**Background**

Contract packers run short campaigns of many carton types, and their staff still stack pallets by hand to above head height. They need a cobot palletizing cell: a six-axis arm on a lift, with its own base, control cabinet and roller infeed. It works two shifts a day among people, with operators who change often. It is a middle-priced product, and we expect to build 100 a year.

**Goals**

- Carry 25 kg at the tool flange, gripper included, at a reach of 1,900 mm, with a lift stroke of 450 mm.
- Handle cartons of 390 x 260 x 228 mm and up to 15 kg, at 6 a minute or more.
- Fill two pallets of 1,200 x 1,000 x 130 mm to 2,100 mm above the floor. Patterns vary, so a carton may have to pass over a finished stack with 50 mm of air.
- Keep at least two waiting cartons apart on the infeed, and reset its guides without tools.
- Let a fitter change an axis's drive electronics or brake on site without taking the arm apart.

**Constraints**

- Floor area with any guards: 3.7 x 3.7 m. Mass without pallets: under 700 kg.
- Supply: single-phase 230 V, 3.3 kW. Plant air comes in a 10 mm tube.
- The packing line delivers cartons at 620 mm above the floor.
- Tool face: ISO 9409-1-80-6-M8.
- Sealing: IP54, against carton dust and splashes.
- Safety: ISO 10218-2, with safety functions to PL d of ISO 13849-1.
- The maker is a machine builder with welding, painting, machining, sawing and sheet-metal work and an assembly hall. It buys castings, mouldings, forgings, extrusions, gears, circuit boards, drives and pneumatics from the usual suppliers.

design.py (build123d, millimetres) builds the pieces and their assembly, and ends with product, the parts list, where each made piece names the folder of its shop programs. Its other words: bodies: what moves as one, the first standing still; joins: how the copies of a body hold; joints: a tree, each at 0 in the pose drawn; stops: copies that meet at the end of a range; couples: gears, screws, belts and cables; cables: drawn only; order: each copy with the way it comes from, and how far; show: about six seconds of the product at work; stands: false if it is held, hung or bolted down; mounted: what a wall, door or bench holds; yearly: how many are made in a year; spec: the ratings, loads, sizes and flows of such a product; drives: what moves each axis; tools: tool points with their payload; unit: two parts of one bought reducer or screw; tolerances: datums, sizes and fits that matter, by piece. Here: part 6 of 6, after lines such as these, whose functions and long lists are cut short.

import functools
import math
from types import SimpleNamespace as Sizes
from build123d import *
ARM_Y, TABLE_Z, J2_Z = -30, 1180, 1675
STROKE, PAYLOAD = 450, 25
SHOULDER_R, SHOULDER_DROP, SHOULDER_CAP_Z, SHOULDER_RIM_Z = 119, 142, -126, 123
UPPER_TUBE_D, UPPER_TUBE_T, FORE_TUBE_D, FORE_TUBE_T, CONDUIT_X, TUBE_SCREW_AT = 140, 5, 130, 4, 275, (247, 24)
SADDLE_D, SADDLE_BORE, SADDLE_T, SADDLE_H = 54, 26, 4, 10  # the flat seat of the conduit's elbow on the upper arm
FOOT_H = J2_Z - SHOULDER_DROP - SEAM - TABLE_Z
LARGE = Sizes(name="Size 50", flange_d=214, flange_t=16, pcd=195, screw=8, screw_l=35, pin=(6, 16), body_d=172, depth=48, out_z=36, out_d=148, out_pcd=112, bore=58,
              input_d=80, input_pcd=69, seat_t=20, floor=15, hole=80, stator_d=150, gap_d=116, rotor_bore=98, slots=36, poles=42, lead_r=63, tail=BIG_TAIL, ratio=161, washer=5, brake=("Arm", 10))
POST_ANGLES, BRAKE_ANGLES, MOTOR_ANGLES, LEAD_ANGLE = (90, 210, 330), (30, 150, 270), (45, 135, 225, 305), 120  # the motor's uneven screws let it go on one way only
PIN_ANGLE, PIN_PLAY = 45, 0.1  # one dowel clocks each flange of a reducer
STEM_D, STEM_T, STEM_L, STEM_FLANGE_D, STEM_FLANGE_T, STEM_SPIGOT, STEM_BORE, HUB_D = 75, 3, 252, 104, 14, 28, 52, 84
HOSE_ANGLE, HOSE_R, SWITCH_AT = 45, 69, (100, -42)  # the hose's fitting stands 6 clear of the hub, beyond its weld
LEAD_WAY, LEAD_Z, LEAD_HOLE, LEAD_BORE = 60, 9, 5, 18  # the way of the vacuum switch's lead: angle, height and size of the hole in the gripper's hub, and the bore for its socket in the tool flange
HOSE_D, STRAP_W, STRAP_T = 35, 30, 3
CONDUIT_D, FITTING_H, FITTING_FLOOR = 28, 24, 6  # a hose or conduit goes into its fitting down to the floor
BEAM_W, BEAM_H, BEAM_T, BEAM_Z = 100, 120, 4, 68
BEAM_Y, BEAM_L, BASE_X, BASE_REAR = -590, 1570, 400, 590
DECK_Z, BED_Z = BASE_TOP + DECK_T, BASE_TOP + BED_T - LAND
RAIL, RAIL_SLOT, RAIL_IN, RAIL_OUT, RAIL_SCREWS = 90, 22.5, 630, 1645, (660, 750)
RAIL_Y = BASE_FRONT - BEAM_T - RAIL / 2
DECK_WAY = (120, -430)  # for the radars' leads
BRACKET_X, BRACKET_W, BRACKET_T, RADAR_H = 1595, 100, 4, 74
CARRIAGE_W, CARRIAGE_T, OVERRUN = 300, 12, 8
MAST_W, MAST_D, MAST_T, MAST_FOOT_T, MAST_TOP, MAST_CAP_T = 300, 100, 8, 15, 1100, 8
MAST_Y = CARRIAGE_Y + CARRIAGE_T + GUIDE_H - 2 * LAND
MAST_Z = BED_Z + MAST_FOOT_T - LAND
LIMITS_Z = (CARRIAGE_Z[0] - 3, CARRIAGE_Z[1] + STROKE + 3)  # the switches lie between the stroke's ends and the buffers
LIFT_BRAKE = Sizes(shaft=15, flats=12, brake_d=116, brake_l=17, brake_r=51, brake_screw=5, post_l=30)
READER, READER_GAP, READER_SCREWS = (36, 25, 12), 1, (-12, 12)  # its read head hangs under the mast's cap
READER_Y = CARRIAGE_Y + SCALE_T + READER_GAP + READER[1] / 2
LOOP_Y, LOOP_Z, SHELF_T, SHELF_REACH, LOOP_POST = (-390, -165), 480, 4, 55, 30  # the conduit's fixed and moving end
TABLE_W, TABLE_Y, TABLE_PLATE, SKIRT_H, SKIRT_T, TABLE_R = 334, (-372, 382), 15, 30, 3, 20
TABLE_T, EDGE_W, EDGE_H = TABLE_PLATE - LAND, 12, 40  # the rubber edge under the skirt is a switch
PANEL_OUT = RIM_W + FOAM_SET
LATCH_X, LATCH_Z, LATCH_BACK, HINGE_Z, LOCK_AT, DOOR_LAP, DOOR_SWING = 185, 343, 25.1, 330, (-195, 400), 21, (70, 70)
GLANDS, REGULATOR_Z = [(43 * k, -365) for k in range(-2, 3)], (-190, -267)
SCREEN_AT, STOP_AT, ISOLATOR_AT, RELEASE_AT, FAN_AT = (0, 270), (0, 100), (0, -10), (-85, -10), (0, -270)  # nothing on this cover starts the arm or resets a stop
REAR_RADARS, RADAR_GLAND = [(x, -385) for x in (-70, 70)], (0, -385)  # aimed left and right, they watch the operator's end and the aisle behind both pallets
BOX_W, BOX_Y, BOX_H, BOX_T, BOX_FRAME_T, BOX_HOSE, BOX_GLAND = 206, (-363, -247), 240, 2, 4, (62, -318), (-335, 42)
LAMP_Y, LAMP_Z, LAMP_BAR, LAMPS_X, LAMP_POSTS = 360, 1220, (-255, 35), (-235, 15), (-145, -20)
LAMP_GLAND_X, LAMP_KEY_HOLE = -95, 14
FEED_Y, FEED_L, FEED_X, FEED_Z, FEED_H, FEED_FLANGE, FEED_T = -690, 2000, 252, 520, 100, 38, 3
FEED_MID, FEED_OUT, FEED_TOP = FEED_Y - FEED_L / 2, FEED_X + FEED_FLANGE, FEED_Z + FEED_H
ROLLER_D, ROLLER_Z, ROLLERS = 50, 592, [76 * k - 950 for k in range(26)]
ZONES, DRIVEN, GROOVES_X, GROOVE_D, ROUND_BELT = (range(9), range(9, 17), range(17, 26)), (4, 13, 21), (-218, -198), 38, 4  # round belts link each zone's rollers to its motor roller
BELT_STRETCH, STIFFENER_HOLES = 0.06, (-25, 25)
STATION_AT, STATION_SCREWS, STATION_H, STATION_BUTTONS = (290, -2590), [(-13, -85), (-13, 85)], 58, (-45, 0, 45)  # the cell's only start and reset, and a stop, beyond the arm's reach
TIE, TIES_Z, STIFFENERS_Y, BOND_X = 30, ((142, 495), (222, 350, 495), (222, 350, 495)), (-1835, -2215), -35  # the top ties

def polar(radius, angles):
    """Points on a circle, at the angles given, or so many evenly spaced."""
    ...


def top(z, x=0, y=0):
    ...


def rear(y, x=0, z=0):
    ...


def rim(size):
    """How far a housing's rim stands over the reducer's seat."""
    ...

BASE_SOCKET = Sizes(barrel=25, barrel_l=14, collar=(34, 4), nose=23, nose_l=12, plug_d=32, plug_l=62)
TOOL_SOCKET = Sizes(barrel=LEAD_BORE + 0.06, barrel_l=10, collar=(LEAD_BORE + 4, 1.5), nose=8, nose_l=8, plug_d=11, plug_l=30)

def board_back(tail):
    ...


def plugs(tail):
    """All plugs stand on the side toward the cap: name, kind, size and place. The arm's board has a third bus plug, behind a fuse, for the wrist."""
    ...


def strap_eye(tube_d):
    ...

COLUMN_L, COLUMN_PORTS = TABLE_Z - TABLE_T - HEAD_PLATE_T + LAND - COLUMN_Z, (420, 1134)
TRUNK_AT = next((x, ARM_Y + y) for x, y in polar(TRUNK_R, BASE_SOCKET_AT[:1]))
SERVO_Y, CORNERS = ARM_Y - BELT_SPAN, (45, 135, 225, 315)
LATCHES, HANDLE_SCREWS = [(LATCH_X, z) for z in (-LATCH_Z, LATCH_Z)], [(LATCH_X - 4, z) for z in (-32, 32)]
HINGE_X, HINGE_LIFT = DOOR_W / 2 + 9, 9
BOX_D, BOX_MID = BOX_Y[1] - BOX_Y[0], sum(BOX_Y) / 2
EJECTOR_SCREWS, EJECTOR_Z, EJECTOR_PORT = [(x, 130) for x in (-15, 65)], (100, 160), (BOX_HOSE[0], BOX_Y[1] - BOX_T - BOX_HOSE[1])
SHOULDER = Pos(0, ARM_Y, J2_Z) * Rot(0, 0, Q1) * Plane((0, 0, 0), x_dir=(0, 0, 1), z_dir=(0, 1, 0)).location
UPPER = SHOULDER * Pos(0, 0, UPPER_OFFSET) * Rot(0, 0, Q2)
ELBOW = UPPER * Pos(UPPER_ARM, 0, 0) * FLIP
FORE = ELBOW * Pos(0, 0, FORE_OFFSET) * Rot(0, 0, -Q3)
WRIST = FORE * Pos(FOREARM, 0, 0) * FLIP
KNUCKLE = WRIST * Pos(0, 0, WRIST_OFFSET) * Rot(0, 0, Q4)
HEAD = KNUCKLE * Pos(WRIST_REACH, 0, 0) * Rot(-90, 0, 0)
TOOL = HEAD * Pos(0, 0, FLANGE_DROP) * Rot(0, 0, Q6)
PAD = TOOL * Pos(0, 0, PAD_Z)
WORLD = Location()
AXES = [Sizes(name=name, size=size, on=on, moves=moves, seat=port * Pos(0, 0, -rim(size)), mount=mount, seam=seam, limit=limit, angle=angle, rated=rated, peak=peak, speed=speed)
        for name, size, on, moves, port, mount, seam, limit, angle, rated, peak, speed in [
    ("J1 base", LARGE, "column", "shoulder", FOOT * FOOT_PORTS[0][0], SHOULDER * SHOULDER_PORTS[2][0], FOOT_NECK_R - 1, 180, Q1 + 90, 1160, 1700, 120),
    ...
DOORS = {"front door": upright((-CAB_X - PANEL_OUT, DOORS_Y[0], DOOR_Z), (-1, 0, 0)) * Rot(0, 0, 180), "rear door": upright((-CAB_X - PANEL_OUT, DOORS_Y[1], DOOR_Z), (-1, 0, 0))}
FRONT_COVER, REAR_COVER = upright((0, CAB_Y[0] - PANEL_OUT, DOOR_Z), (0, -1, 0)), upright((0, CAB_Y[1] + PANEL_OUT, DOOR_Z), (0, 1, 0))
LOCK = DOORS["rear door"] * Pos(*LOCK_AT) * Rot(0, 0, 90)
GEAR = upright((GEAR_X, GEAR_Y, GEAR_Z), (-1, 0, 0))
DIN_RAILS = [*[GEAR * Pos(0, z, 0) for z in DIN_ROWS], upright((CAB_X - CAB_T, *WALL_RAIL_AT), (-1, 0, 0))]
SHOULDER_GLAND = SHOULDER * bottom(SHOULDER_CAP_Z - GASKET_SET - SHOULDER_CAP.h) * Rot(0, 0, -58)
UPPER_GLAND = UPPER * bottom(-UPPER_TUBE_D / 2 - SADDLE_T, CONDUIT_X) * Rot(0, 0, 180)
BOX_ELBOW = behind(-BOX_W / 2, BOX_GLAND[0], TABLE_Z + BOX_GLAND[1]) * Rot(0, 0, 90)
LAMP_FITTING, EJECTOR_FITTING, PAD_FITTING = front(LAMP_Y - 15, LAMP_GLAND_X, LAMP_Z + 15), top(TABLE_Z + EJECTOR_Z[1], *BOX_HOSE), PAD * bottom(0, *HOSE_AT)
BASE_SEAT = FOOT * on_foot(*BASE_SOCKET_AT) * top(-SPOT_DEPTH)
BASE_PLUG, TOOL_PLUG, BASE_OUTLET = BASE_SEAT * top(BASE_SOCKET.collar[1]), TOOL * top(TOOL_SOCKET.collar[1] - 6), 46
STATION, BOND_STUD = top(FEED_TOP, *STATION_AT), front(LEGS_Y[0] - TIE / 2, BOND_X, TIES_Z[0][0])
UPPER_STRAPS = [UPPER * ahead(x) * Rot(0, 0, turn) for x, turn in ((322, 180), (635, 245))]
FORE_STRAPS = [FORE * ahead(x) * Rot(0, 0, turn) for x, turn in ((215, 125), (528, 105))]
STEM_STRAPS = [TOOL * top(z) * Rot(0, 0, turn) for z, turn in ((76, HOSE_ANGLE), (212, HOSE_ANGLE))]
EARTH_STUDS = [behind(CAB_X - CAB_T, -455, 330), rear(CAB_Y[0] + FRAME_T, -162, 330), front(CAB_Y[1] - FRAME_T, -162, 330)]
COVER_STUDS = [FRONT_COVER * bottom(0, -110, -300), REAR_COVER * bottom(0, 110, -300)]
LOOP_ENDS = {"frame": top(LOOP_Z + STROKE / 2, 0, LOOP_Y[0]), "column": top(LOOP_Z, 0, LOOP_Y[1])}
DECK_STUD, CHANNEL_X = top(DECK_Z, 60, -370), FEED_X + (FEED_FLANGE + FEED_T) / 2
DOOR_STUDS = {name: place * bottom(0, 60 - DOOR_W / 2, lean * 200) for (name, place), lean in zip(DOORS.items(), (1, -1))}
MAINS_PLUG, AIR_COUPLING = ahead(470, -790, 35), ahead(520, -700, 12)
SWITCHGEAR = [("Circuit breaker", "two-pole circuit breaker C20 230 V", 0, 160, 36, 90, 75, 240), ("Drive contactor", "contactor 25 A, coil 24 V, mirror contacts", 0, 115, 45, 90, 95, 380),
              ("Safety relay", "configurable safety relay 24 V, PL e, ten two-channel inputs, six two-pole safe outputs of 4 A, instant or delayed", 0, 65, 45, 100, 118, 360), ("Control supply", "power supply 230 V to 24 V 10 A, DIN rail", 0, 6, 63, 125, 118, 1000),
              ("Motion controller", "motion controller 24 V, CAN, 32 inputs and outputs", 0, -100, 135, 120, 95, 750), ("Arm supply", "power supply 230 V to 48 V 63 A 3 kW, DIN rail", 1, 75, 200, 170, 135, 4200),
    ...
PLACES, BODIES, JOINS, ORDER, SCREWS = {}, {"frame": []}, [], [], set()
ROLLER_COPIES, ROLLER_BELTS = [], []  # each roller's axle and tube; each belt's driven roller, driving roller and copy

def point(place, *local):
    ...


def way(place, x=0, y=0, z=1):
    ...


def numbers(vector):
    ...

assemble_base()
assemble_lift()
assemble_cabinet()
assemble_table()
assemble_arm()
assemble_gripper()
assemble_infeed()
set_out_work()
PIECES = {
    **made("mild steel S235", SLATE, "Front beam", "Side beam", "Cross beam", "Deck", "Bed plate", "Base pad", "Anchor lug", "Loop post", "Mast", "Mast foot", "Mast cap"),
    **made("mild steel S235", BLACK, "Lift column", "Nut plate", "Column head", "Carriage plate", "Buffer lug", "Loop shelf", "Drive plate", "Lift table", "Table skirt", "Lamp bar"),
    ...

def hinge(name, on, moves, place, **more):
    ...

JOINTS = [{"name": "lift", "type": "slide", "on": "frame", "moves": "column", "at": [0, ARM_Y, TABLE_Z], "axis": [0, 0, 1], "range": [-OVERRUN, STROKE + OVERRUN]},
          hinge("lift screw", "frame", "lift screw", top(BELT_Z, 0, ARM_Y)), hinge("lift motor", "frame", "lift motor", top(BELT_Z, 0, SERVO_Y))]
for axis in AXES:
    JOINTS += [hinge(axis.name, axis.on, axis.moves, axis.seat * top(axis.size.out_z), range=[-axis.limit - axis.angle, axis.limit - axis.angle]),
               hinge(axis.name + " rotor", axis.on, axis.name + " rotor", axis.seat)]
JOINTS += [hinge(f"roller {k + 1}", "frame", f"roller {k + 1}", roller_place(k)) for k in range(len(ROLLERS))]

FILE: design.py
# The doors swing as far as the cartons on the left pallet let them; with that place empty they open further
for k, (name, place) in enumerate(DOORS.items()):
    opened = {**{f"{name} latch {n}": 90 for n in (1, 2)}, **({"rear door lock": -90} if name == "rear door" else {})}
    JOINTS.append(hinge(name, "frame", name, place * rear(0, -HINGE_X, HINGE_LIFT - PANEL_OUT), range=[-DOOR_SWING[k], 0], holds_by="hand", lifts_off=True, after=opened))
    JOINTS += [hinge(f"{name} latch {n}", name, f"{name} latch {n}", place * Pos(*p), range=[0, 90], holds_by=[f"Latch {part}-{2 * k + n}" for part in ("housing", "spindle")]) for n, p in enumerate(LATCHES, 1)]
JOINTS.append(hinge("rear door lock", "rear door", "rear door lock", LOCK, range=[-90, 0], holds_by=["Lock housing-1", "Lock barrel-1"]))

# Rails
#   230 V 20 A    mains plug and cord of 3 x 4 mm2, main switch, circuit breaker C20; through the drive contactor to the arm supply and the lift's servo drive
#   48 V 63 A     arm supply, bus breaker C50, bus contactor, terminal strip; the chopper (56 V, 3 kW into its resistor) hangs on the arm's side of both
#                 ETFE cores for 150 C: 2 x 6 mm2 to the base plug and from board to board up to J3; behind that board's 20 A fuse 2 x 2.5 mm2 in the wrist; the motor rollers behind a 4 A fuse terminal
#   AUX 48 V 2 A  brake supply, ahead of the contactors, through a fuse terminal; 0.5 mm2 in the bus; 5 V and 3.3 V on each board for controller, encoders and CAN, and the vacuum switch
#   SAFE 48 V 4 A brake supply, through a fuse terminal and two contacts of the safety relay; 0.75 mm2 in the bus; the only source of the boards' 12 V gate drive and of the six brake coils
#   24 V 10 A     control supply, ahead of the contactors; motion controller, safety relay, edge evaluator, speed monitor, touchscreen, fan, sensors, valves, lamps and the lift's brakes: 7 A in all
# What is driven or read, by what, through which cable
#   J1, J2 motors       arm drive board, 55 A, 80 A peak; 45 V at top speed  orange lead to the motor plug
#   J3 motor            arm drive board, 26 A, 47 A peak; 45 V at top speed  orange lead to the motor plug
#   J4 to J6 motors     wrist drive board, 9 A, 18 A peak; 45 V at top speed orange lead to the motor plug
#   six brakes          SAFE, and a low-side switch on the board, 0.5 A      grey lead to the brake plug; once open, each is held at half voltage
#   twelve encoders     a nonius chip on each side of the joint's board      none: each reads the 1.5 mm poles of its ring from 0.5 mm, and these fade to nothing through the board
#   vacuum switch       CAN and AUX from the J6 board                        3 mm leads to the tool socket, and on from the tool plug
#   lift motor          lift servo drive, 5 A, 15 A peak                     orange cable; its encoder by the green one
#   lift resistor       chopper of the lift servo drive                      red lead; it takes the 240 W that the loaded lift gives back on its way down
#   lift motor's brake  servo drive's output, in series with a safe output   in the orange cable
#   screw brake         its own two-pole safe output of the safety relay     grey lead straight to the relay
#   lift read head      lift speed monitor, then two channels of the relay   green lead; it reads the column itself, and trips over 200 mm/s, or at 2 mm of creep while the lift should stand
#   two stop buttons    two channels each of the safety relay                yellow cable from the cabinet's; 4 mm lead from the infeed's, through the terminal strip
#   four radars         two channels each of the safety relay                5 mm leads through the front beam and along the pallet rails; 4 mm leads through the control cover
#   switching edge      edge evaluator, then two channels of the relay       3 mm lead through the lift's loop to the terminal strip, and on to the evaluator
#   safety relay        bids the controller brake at once; 0.4 s later it opens both contactors, SAFE, the servo drive's torque input and both lift brakes' outputs, so that all drives are dead and all brakes closed; vacuum stays on
#                       for the edge and the speed monitor it cuts the lift's torque and closes both its brakes at once: the table stands within 15 mm, and within 50 mm if the belt has broken
#   brake release key   left: bridges SAFE while both contactors are open    grey lead to the terminal strip; the joint is picked on the screen, and moved by hand
#                       right: the relay frees the lift alone, even with the edge pressed, and it rises at 20 mm/s while the key is held; the monitor allows no other way or speed, and the arm stays dead
#   limit switches      inputs of the motion controller                      4 mm leads out of the mast
#   carton sensor       input of the motion controller                       4 mm lead through the front cover
#   three motor rollers switched 48 V and CAN, 1 A each                      4 mm lead from roller to roller, out of their hollow axles
#   valves and lamps    outputs of the motion controller                     7 mm cable through the lift's loop, then the conduit to the lamp bar
#   screen              motion controller; it sets up, and cannot start      grey lead to the terminal strip
#   reset, then start   safety relay, once all four radars are clear         in the infeed's stop lead, to the terminal strip; then a yellow one
#   fan                 24 V, always on                                      grey lead to the terminal strip
# Leads are threaded with their crimped contacts bare, and these click into the plugs afterwards

def along(body, frame, *corners):
    return [(body, Vector(point(frame, *corner))) for corner in corners]


def fixed(*corners):
    return along("frame", WORLD, *corners)


def cable(d, *runs, finish="black rubber"):
    """Straight from corner to corner, with bends of a little over three diameters; between two runs it hangs free."""
    through = []
    for run in runs:
        ways = [(b - a).normalized() for (_, a), (_, b) in zip(run, run[1:])]
        marks = [(*run[0], ways[0])]
        for (body, corner), before, after in zip(run[1:], ways, ways[1:]):
            half, radius = math.radians(before.get_angle(after)) / 2, 3.25 * d
            middle = (body, corner + (after - before).normalized() * radius * (1 / math.cos(half) - 1), (before + after).normalized()) if half > 0.01 else (body, corner, after)
            marks += [(body, corner - before * radius * math.tan(half), before), middle, (body, corner + after * radius * math.tan(half), after)] if half > 0.01 else [middle]
        marks.append((*run[-1], ways[-1]))
        through += [mark for mark, last in zip(marks, [None, *marks]) if not last or (mark[1] - last[1]).length > d / 4]
    return {"d": d, "finish": finish, "through": [[body, [round(v, 2) for v in at], numbers(heading)] for body, at, heading in through]}


def hose(d, *marks):
    """Through (body, frame, place) marks in one smooth line; a fourth entry is its heading in that frame."""
    places = [Vector(point(frame, *at)) for _, frame, at, *_ in marks]
    legs = [(b - a).normalized() for a, b in zip(places, places[1:])]
    ways = [way(mark[1], *mark[3]) if mark[3:] else legs[k - 1] + legs[k] for k, mark in enumerate(marks)]
    return {"d": d, "finish": "black rubber", "through": [[mark[0], [round(v, 2) for v in at], numbers(heading.normalized())] for mark, at, heading in zip(marks, places, ways)]}


def through_conduit(conduit, before, after):
    """One cable that runs into a conduit, along it and out again."""
    return {**before, "through": before["through"] + conduit["through"][2:-1] + after["through"]}


def branch(cord, onward):
    """A core or cable that comes in with the cord, and goes on by its own way."""
    return {**onward, "through": cord["through"][:-1] + onward["through"]}


def plug_top(axis, name):
    _, size, place = plugs(axis.size.tail)[name]
    return tuple((place * top(size[2])).position)


def onto_board(axis, d, height):
    """From that height beside the board, over its edge and down into the bus plug."""
    (x, y, z), beside = plug_top(axis, "in"), -(axis.size.body_d + d) / 2 - 1
    crown = max(z, height + 3.3 * d) + 3.3 * d
    return along(axis.on, axis.board, (beside, 0, height), (beside, 0, crown), (x, y, crown), (x, y, z))


def own_lead(axis, name, d, radius, start, finish):
    """From the motor or the brake up through the board's notch, and over into its plug."""
    (x, y, z), (u, v) = plug_top(axis, name), polar(radius, [-LEAD_ANGLE])[0]
    return cable(d, along(axis.on, axis.board, (u, v, start - board_back(axis.size.tail)), (u, v, z + 3.3 * d), (x, y, z + 3.3 * d), (x, y, z)), finish=finish)


def through_joint(axis, d, name="out"):
    """From a bus plug through the wire tube."""
    x, y, z = plug_top(axis, name)
    return along(axis.on, axis.board, (x, y, z), (x, y, z + 3.3 * d), (0, 0, z + 3.3 * d)) + along(axis.moves, axis.seat, (0, 0, axis.size.out_z - 4))


def level(axis, frame):
    """Height of a frame's origin over the joint's board."""
    return (axis.board.inverse() * frame).position.Z


def terminal(name, side, shift=0, depth=20, reach=25):
    """A terminal on a device's upper (1) or lower (-1) face, and the first corner of its wire."""
    _, _, row, x, _, height, *_ = next(device for device in SWITCHGEAR if device[0] == name)
    return along("frame", DIN_RAILS[row], *[(x + shift, side * (height / 2 + out), depth) for out in (0, reach)])


def wire(d, start, end, *between, finish="grey rubber"):
    return cable(d, start + along("frame", GEAR, *between) + end[::-1], finish=finish)


def field(way_number, reach=30):
    """One of the terminal strip's lower ways."""
    return terminal("Terminal strip", -1, 118 - 12 * way_number, reach=reach)


def gland(k, shift=0):
    """Outward through one of the front cover's glands."""
    return along("frame", FRONT_COVER, *[(GLANDS[k][0] + shift, GLANDS[k][1], z) for z in (-60 - 12 * k, 62)])


def into_loop(x=0, v=0, start=-130):
    """Up through the fixed end of the lift's conduit; x and v are the line's place in the bundle."""
    return along("frame", LOOP_ENDS["frame"], (x, -v, start), (x, -v, 30))


def out_of_loop(x, v):
    """Down through the moving end, and into the column."""
    port = COLUMN_PORTS[0] + v
    return along("column", WORLD, (x, LOOP_Y[1] + v, LOOP_Z + 30), (x, LOOP_Y[1] + v, port), (x, ARM_Y - 46 - v, port))


def up_to_box(x, v):
    port = COLUMN_PORTS[1] + v
    return along("column", WORLD, (x, ARM_Y - 46 - v, port), (x, BOX_MID + v, port), (x, BOX_MID + v, TABLE_Z + 10))


J1, J2, J3, J4, J5, J6 = AXES
TRUNK, BUS, WRIST_BUS, EARTH, AIR = 10, 8, 5.5, "#b8c82a rubber", "#c8201e rubber"
FIRST_PLUG, SECOND_PLUG, SLOT_Y = plug_top(J1, "in"), plug_top(J2, "out"), RAIL_Y + RAIL_SLOT
AIR_WAY, TRUNK_WAY, SIGNAL_WAY, EDGE_WAY = (-5.1, -2.5), (5.1, -2.5), (0, 5), (0, -9)
AXLE_X, AXLE_Z, DRIVEN_Y = FEED_X - 0.8, ROLLER_Z + 1, [FEED_MID + ROLLERS[k] for k in DRIVEN]
LOW_WAY_Z, HIGH_WAY_Z = (FEED_Z + FEED_H / 2 + z for z in STIFFENER_HOLES)
CORD = cable(12, along("frame", MAINS_PLUG, (0, 0, 0), (0, 0, -200)) + fixed((120, -690, 90)) + along("frame", FRONT_COVER, (*GLANDS[3], 62), (*GLANDS[3], -20)))
LAMP_CONDUIT = hose(CONDUIT_D, *[("column", BOX_ELBOW, (x, 0, 20), (1, 0, 0)) for x in (3, 34)], ("column", WORLD, (-150, -110, 1222)), ("column", WORLD, (-148, 60, 1224)), ("column", WORLD, (-122, 185, 1244)),
                    *[("column", LAMP_FITTING, (0, 0, z), (0, 0, -1)) for z in (FITTING_H + 6, FITTING_FLOOR)])
SHOULDER_CONDUIT = hose(CONDUIT_D, *[("shoulder", SHOULDER_GLAND, (x, 0, 20), (1, 0, 0)) for x in (3, 34)], ("shoulder", UPPER, (122, 66, -358)), ("upper arm", UPPER, (178, 45, -215)),
                        *[("upper arm", UPPER_GLAND, (x, 0, 20), (-1, 0, 0)) for x in (34, 3)])
CABLES = [
    # Mains: plug, isolator, breaker, contactor and the supplies
    branch(CORD, cable(12, along("frame", FRONT_COVER, (*GLANDS[3], -20), (*GLANDS[3], -96)) + fixed((180, -450, 235), (180, 420, 235))
                       + along("frame", REAR_COVER, *[(-6.5, ISOLATOR_AT[1], z) for z in (-146, -43)]))),
    cable(10, along("frame", REAR_COVER, *[(6, ISOLATOR_AT[1], z) for z in (-43, -126)]) + fixed((175, 300, 1050)) + terminal("Circuit breaker", 1, reach=90)[::-1]),
    wire(5, terminal("Circuit breaker", -1, -4), terminal("Drive contactor", -1, 6)),
    wire(4, terminal("Circuit breaker", -1, 9, 45, 40), terminal("Control supply", -1, 0, 45, 22.5)),
    wire(5, terminal("Drive contactor", -1, -12, 12), terminal("Arm supply", 1, 48, 12)),
    wire(4, terminal("Drive contactor", -1, -10, 64, 45), terminal("Lift servo drive", 1, 10, 64, 37.5)),
    wire(4, terminal("Circuit breaker", -1, 4, 32, 55), terminal("Brake supply", 1, 0, 32, 47.5)),
    # 48 V, 24 V and the stop circuit
    wire(8, terminal("Arm supply", -1, 80), terminal("Bus breaker", 1), finish="red rubber"),
    wire(8, terminal("Bus breaker", -1, 4, reach=30), terminal("Bus contactor", -1, -14, reach=30), finish="red rubber"),
    wire(8, terminal("Bus contactor", 1, 10, reach=30), terminal("Terminal strip", 1, 105, reach=45), finish="red rubber"),
    wire(6, terminal("Brake chopper", -1, 10, 24), terminal("Terminal strip", 1, -110, 24), finish="red rubber"),
    wire(6, terminal("Brake chopper", -1, -12, 35, 20), terminal("Braking resistor", 1, 5, 35, 20), finish="red rubber"),
    wire(4, terminal("Brake supply", -1), terminal("Terminal strip", 1, -27), finish="red rubber"),
    wire(3, terminal("Control supply", 1, 20), terminal("Safety relay", 1, -6, reach=37.5), finish="blue rubber"),
    wire(4, terminal("Control supply", 1, -20), terminal("Motion controller", 1, 40, reach=27.5), finish="blue rubber"),
    wire(3, terminal("Safety relay", 1, 6, 50), terminal("Drive contactor", 1, 0, 50, 30), finish="yellow rubber"),
    wire(3, terminal("Safety relay", -1, 0, 85, 30), terminal("Lift servo drive", 1, 10, 85, 47.5), finish="yellow rubber"),
    wire(3, terminal("Safety relay", -1, 12, 42, 57), terminal("Bus contactor", 1, -10, 42, 45), (190, 118, 42), (190, -125, 42), finish="yellow rubber"),
    wire(5, terminal("Terminal strip", 1, 80, 27, 70), terminal("Safety relay", -1, -8, 27, 63), (184, -115, 27), (184, 112, 27), finish="yellow rubber"),
    wire(4, terminal("Motion controller", -1, -10), terminal("Lift servo drive", 1, -10)),
    wire(7, terminal("Motion controller", -1, -35, 12, 40), terminal("Terminal strip", 1, -75, 12, 95), (-184, 125, 12), (-184, -90, 12)),
    cable(4, along("frame", REAR_COVER, (*STOP_AT, -43), (*STOP_AT, -90)) + fixed((160, 300, 1030)) + terminal("Safety relay", 1, 0, 30, 65)[::-1], finish="yellow rubber"),
    # The lift's resistor, speed monitor and edge evaluator
    cable(5, terminal("Lift servo drive", -1, -18, 75, 40) + fixed((112, -60, 582.5), (175, 20, 582.5)) + terminal("Lift braking resistor", -1, 0, 35, 30)[::-1], finish="red rubber"),
    cable(4, fixed((0, READER_Y + READER[1] / 2, MAST_TOP - 6), (0, MAST_Y - 3.5, MAST_TOP - 6), (165, MAST_Y - 3.5, MAST_TOP - 6), (165, 250, MAST_TOP - 6))
          + terminal("Lift speed monitor", 1, -12, 70, 40)[::-1], finish="green rubber"),
    cable(3, field(12, 60) + fixed((190, 20, 385)) + terminal("Edge evaluator", -1, 0, 20, 60)[::-1], finish="yellow rubber"),
    *[cable(4, terminal(name, 1, 5, 35, 40) + fixed((175, 230, z)) + terminal("Safety relay", 1, shift, 45, z - 965)[::-1], finish="yellow rubber") for name, z, shift in (("Edge evaluator", 1015, -16), ("Lift speed monitor", 1040, 16))],
    # Operator's end, earth, servo motor, limit switches and radars
    *[cable(4, along("frame", REAR_COVER, (*at, -depth), (*at, -100)) + fixed((167, 300, 365 - 12 * k)) + field(20 - k, 80 + 12 * k)[::-1], finish="grey rubber")
      for k, (at, depth) in enumerate(((SCREEN_AT, 34), (RELEASE_AT, 43), (FAN_AT, 48)))],
    *[cable(4, along("frame", REAR_COVER, (x - s * 31, y, 64), (s * 2.1, y, 64), (s * 2.1, y, -100)) + fixed((167, 300, 329 - 12 * k)) + field(17 - k, 116 + 12 * k)[::-1])
      for k, (s, (x, y)) in enumerate(zip((-1, 1), REAR_RADARS))],
    branch(CORD, cable(4, along("frame", FRONT_COVER, (*GLANDS[3], -20), (*GLANDS[3], -55)) + field(10, 185)[::-1], finish=EARTH)),
    *[cable(3, along("frame", cover_stud, (0, 0, 12), (0, 0, 70)) + along("frame", stud, (0, 0, 46), (0, 0, 12)), finish=EARTH) for cover_stud, stud in zip(COVER_STUDS, EARTH_STUDS[1:])],
    cable(4, field(0) + along("frame", EARTH_STUDS[0], (0, 0, 42), (0, 0, 12)), finish=EARTH),
    cable(4, field(1, 100) + along("frame", DECK_STUD, (0, 0, 62), (0, 0, 12)), finish=EARTH),
    *[cable(3, along("frame", stud, (0, 0, 12), (0, 0, 30)), along(name, DOOR_STUDS[name], (0, 0, 30), (0, 0, 12)), finish=EARTH) for name, stud in zip(DOORS, EARTH_STUDS[1:])],
    *[cable(d, fixed((x, SERVO_Y - 49, 345), (x, -320, 345), (95 + x, -320, 500)) + terminal("Lift servo drive", -1, x, 90, 50)[::-1], finish=finish) for d, x, finish in ((7, -7, "orange rubber"), (5, 7, "green rubber"))],
    cable(4, fixed((LIFT_BRAKE.brake_d / 2, ARM_Y, BED_Z + 14), (122, ARM_Y, BED_Z + 14), (122, -70, BED_Z + 60), (122, -70, 1010)) + terminal("Safety relay", 1, -10, 65, 45)[::-1], finish="grey rubber"),
    *[cable(4, fixed((0, MAST_Y + 20, z), (0, MAST_Y + 55, z), (0, MAST_Y + 55, out), (0, MAST_Y + 140, out), (167, MAST_Y + 140, 300 - 12 * k)) + field(15 - k, 145 + 12 * k)[::-1])
      for k, (z, out) in enumerate(zip(LIMITS_Z, ((MAST_Z + MAST_TOP) / 2 - 5, (MAST_Z + MAST_TOP) / 2 + 5)))],
    *[cable(5, field(8 + s, 170) + fixed((DECK_WAY[0] + 4 * s, DECK_WAY[1], 190), (DECK_WAY[0] + 4 * s, DECK_WAY[1], BEAM_Z), (DECK_WAY[0] + 4 * s, BEAM_Y, BEAM_Z), (s * 500, BEAM_Y, BEAM_Z), (s * 590, SLOT_Y, 104),
                                          (s * 1515, SLOT_Y, 104), (s * 1515, SLOT_Y, 140), (s * (BRACKET_X - 31), SLOT_Y - 8, 140))) for s in (-1, 1)],
    # Infeed: motor rollers, carton sensor, stop button and bonding
    cable(4, field(4, 120) + gland(0) + fixed((-30, -680, 175), (CHANNEL_X, -655, 260), (CHANNEL_X, -655, AXLE_Z), (CHANNEL_X, DRIVEN_Y[-1] + 2, AXLE_Z), (AXLE_X, DRIVEN_Y[-1] + 2, AXLE_Z))),
    *[cable(4, fixed((AXLE_X, a + 2, AXLE_Z), (CHANNEL_X, a + 2, HIGH_WAY_Z), (CHANNEL_X, b - 2, HIGH_WAY_Z), (AXLE_X, b - 2, AXLE_Z))) for a, b in zip(DRIVEN_Y, DRIVEN_Y[1:])],
    cable(4, field(5, 140) + gland(1, -2.1) + fixed((20, -675, 185), (255, -640, 250), (255, -640, FEED_TOP + 42), (0, -640, FEED_TOP + 42), (0, FEED_Y + 4.5, FEED_TOP + 42))),
    cable(4, field(3, 150) + gland(1, 2.1) + fixed((25, -665, 195), (CHANNEL_X + 10, -645, 240), (CHANNEL_X + 10, -645, AXLE_Z - 10), (CHANNEL_X + 10, -1700, AXLE_Z - 10), (CHANNEL_X, -1790, LOW_WAY_Z),
                                                   (CHANNEL_X, -2500, LOW_WAY_Z), (STATION_AT[0] + 18, STATION_AT[1], LOW_WAY_Z), (STATION_AT[0] + 18, STATION_AT[1], FEED_TOP))),
    cable(4, field(6, 160) + gland(2) + fixed((BOND_X, -720, 205)) + along("frame", BOND_STUD, (0, 45, 36), (0, 0, 36), (0, 0, 12))),
    # Air, from the coupling through the regulator to the ejector, and the leads of valves and lamps
    cable(10, along("frame", AIR_COUPLING, (0, 0, 0), (0, 0, -130)) + fixed((330, -665, 170), (170, -660, 215)) + along("frame", FRONT_COVER, (*GLANDS[4], 75), (*GLANDS[4], -45), (86, -228, -27), (27, -228, -27)), finish=AIR),
    cable(CONDUIT_D, into_loop(start=FITTING_FLOOR), along("column", LOOP_ENDS["column"], (0, 0, 30), (0, 0, FITTING_FLOOR))),
    cable(3, field(11, 45) + into_loop(*EDGE_WAY, -260), out_of_loop(*EDGE_WAY) + up_to_box(*EDGE_WAY)[:1]
          + along("column", WORLD, (0, -140, COLUMN_PORTS[1] + EDGE_WAY[1]), (40, -220, TABLE_Z - 30), (40, TABLE_Y[0] + EDGE_W, TABLE_Z - 30)), finish="yellow rubber"),
    cable(10, along("frame", FRONT_COVER, (-27, -228, -27), (-100, -228, -27), (-100, -150, -160)) + into_loop(*AIR_WAY),
          out_of_loop(*AIR_WAY) + up_to_box(*AIR_WAY) + along("column", WORLD, (AIR_WAY[0], BOX_MID + AIR_WAY[1], TABLE_Z + EJECTOR_Z[0])), finish=AIR),
    cable(7, field(2) + into_loop(*SIGNAL_WAY, -290), out_of_loop(*SIGNAL_WAY) + up_to_box(*SIGNAL_WAY) + along("column", top(TABLE_Z), (30, -290, 48), (30, -290, EJECTOR_Z[0] - 30)), finish="grey rubber"),
    LAMP_CONDUIT,
    *[through_conduit(LAMP_CONDUIT, cable(2.5, along("column", top(TABLE_Z), (19, -290 + s, 85), (-40, -290 + s, 85)) + along("column", BOX_ELBOW, (0, s, -40), (0, s, 20), (34, s, 20))),
                      cable(2.5, along("column", top(LAMP_Z + 15, 0, LAMP_Y), (LAMP_GLAND_X + s, -37, 0), (LAMP_GLAND_X + s, 9.5, 0), (x - 20 * s, 9.5, 0), (x, 3, -3), (x, 3, 9)))) for s, x in zip((-1.5, 1.5), LAMPS_X)],
    # Vacuum, from the ejector along the arm to the gripper; the first loop is long enough to wrap half round the foot either way
    hose(HOSE_D, ("column", EJECTOR_FITTING, (0, 0, FITTING_FLOOR), (0, 0, 1)), ("column", top(TABLE_Z + BOX_H + 8), (*BOX_HOSE, 0), (0, 0, 1)),
         *[("shoulder", SHOULDER, at) for at in ((-120, 233, 60), (-16, 173, 350), (75, 125, 540), (150, 90, 545), (175, 105, 410))],
         *[("upper arm", strap, (strap_eye(UPPER_TUBE_D), 0, 0), (0, 0, 1)) for strap in UPPER_STRAPS],
         *[("upper arm", UPPER, at) for at in ((731, -115, 5), (783, -146, -85), (812, -165, -195))], *[("forearm", FORE, at) for at in ((-85, -110, 120), (0, -50, 145), (105, 0, 120))],
         *[("forearm", strap, (strap_eye(FORE_TUBE_D), 0, 0), (0, 0, 1)) for strap in FORE_STRAPS],
         ("forearm", FORE, (600, 98, -10)), ("forearm", WRIST, (-62, -173, 35)), *[("knuckle", KNUCKLE, at) for at in ((226, -93, -149), (301, -20, -124), (321, 41, -94))],
         ("wrist head", KNUCKLE, (299, 112, -69)), ("tool", TOOL, (66, 52, 10)),
         *[("tool", strap, (strap_eye(STEM_D), 0, 0), (0, 0, 1)) for strap in STEM_STRAPS], ("tool", PAD_FITTING, (0, 0, FITTING_FLOOR), (0, 0, -1))),
    # The bus: to the base plug, and from its socket on from board to board
    cable(TRUNK, field(8, 60) + into_loop(*TRUNK_WAY, -320), out_of_loop(*TRUNK_WAY)
          + along("column", WORLD, (TRUNK_WAY[0], ARM_Y - 43.5, 950), (0, ARM_Y + 20, 1050), (0, ARM_Y + 20, COLUMN_PORTS[1]), (0, ARM_Y + 105, COLUMN_PORTS[1]), (*TRUNK_AT, COLUMN_PORTS[1]))
          + along("column", BASE_PLUG, (BASE_SOCKET.plug_d, 0, BASE_OUTLET))),
    cable(BUS, along("column", BASE_SEAT, (0, 0, -BASE_SOCKET.barrel_l), (0, 0, -60)) + along("column", J1.board, (*FIRST_PLUG[:2], 110), FIRST_PLUG)),
    cable(BUS, through_joint(J1, BUS) + onto_board(J2, BUS, level(J2, SHOULDER))),
    SHOULDER_CONDUIT,
    through_conduit(SHOULDER_CONDUIT, cable(BUS, along("shoulder", J2.board, SECOND_PLUG, (*SECOND_PLUG[:2], SECOND_PLUG[2] + 24)) + along("shoulder", SHOULDER_GLAND, (0, 0, -36), (0, 0, 20), (34, 0, 20))),
                    cable(BUS, along("upper arm", UPPER_GLAND, (30, 0, 20), (0, 0, 20), (0, 0, -UPPER_TUBE_D / 2 - SADDLE_T)) + onto_board(J3, BUS, level(J3, ELBOW)))),
    cable(WRIST_BUS, through_joint(J3, WRIST_BUS, "wrist") + along("forearm", FORE, (0, 0, 0)) + onto_board(J4, WRIST_BUS, level(J4, WRIST))),
    cable(WRIST_BUS, through_joint(J4, WRIST_BUS) + onto_board(J5, WRIST_BUS, level(J5, KNUCKLE))),
    cable(WRIST_BUS, through_joint(J5, WRIST_BUS) + onto_board(J6, WRIST_BUS, level(J6, HEAD))),
    cable(3, through_joint(J6, 3) + along("tool", TOOL, (0, 0, -6 - TOOL_SOCKET.barrel_l))),
    cable(3, along("tool", TOOL_PLUG, (0, 0, TOOL_SOCKET.plug_l))
          + along("tool", PAD * top(-LEAD_Z), (0, 0, 0), (*polar(66, (-LEAD_WAY,))[0], 0), (SWITCH_AT[0] - 38, SWITCH_AT[1], 0), (SWITCH_AT[0] - 21, SWITCH_AT[1], 0))),
    # Each motor's and brake's own leads
    *[own_lead(a, "motor", a.size.tail.lead, a.size.lead_r, a.size.tail.stack + a.size.tail.stack_l + a.size.tail.coil, "orange rubber") for a in AXES],
    *[own_lead(a, "brake", 2, a.size.tail.brake_d / 2 - 1.5, a.size.tail.end + a.size.tail.brake_l, "grey rubber") for a in AXES]]


def pose(lift, *angles):
    return {"lift": lift, **{axis.name: angle for axis, angle in zip(AXES, angles)}}


PICK, PLACE = (-60, 55, 1, -54, 0, -34), (-124.5, 43, 24.5, -18.5, 0, -8.5)
SHOW = [{"move": {**pose(STROKE, *PICK), **{f"roller {k + 1}": -900 for k in DRIVEN}}, "seconds": 1.5}, {"move": {"lift": 374}, "seconds": 0.7}, {"light": True, "seconds": 0.3},
        {"move": {"lift": STROKE, "J5 wrist": 12}, "seconds": 0.7}, {"move": pose(STROKE, *PLACE), "seconds": 1.3}, {"move": {"lift": 154}, "seconds": 1}, {"move": {"lift": STROKE}, "seconds": 0.9}]

product = {
    "name": "Cobot palletizing cell",
    "yearly": 100,
    "pieces": PIECES,
    "bodies": BODIES,
    "joins": JOINS,
    "joints": JOINTS,
    "stops": [{"joint": "lift", "at": -OVERRUN, "between": ["Buffer lug-1", "Lift buffer-1"]}, {"joint": "lift", "at": STROKE + OVERRUN, "between": ["Buffer lug-3", "Lift buffer-3"]}],
    "couples": [{"follows": "lift screw", "drive": "lift", "ratio": -36, "between": ["Ball screw-1", "Ball nut-1"], "unit": True},
                {"follows": "lift motor", "drive": "lift screw", "between": ["Motor pulley-1", "Screw pulley-1"], "belt": "Lift belt-1"},
                *[{"follows": a.name + " rotor", "drive": a.name, "ratio": -a.size.ratio, "between": [a.reducer[2], a.reducer[1]], "unit": True} for a in AXES],
                *[{"follows": f"roller {k + 1}", "drive": f"roller {n + 1}", "between": [ROLLER_COPIES[k][1], ROLLER_COPIES[n][1]], "belt": belt} for k, n, belt in ROLLER_BELTS]],
    # Rated torque is the motor's, times the ratio, times 0.8 (J1, J2) or 0.75 (J3); in the wrist it is the reducer's. The full payload at full reach stays within it while the tool hangs plumb
    "drives": [{"joint": "lift", "by": ["Lift servo motor-1", "Lift servo shaft-1"], "rated": 2600, "peak": 7500, "speed": 150, "brake": True},
               *[{"joint": a.name, "by": a.motor, "rated": a.rated, "peak": a.peak, "speed": a.speed, "brake": True} for a in AXES],
               *[{"joint": f"roller {k + 1}", "by": ROLLER_COPIES[k], "rated": 1.5, "peak": 3, "speed": 690} for k in DRIVEN]],
    "tools": [{"on": "Tool flange-1", "at": point(TOOL), "payload_kg": PAYLOAD}],
    # The hole for the dowel that clocks a large reducer is placed from its pilot bore; the links' pin holes are reamed through tube and spigot at once
    "tolerances": {**{name: {"general": "ISO 2768-mK", "datums": [point(seat, LARGE.pcd / 2 - LARGE.screw, 0, 0), point(seat, LARGE.body_d / 2, 0, -LARGE.seat_t / 2)],
                             "features": [{"at": point(seat, LARGE.body_d / 2, 0, -LARGE.seat_t / 2), "size": "H8"},
                                          {"at": point(seat, *polar(LARGE.pcd / 2, [PIN_ANGLE])[0], -LARGE.pin[1] / 4), "position": 0.1}]}
                      for name, seat in (("Arm foot", top(FOOT_H - rim(LARGE))), ("Shoulder housing", top(SHOULDER_RIM_Z - rim(LARGE))))},
                   "together": [["Upper arm tube", "Upper arm root"], ["Upper arm tube", "Elbow housing"], ["Forearm tube", "Forearm root"], ["Forearm tube", "Wrist housing"]]},
    "cables": CABLES,
    "order": ORDER,
    "show": SHOW,
    "stands": False,
    # Only the rail brackets and the lugs are anchored; the feet and the pallets just stand on the floor
    "mounted": [f"{piece}-{k + 1}" for piece in ("Rail bracket", "Anchor lug", "Levelling foot", "Line conveyor foot", "Pallet") for k in range(len(PLACES[piece]))],
    "spec": {"grams": 550000, "volts": 230, "watts": 3300, "ip": 54},
}
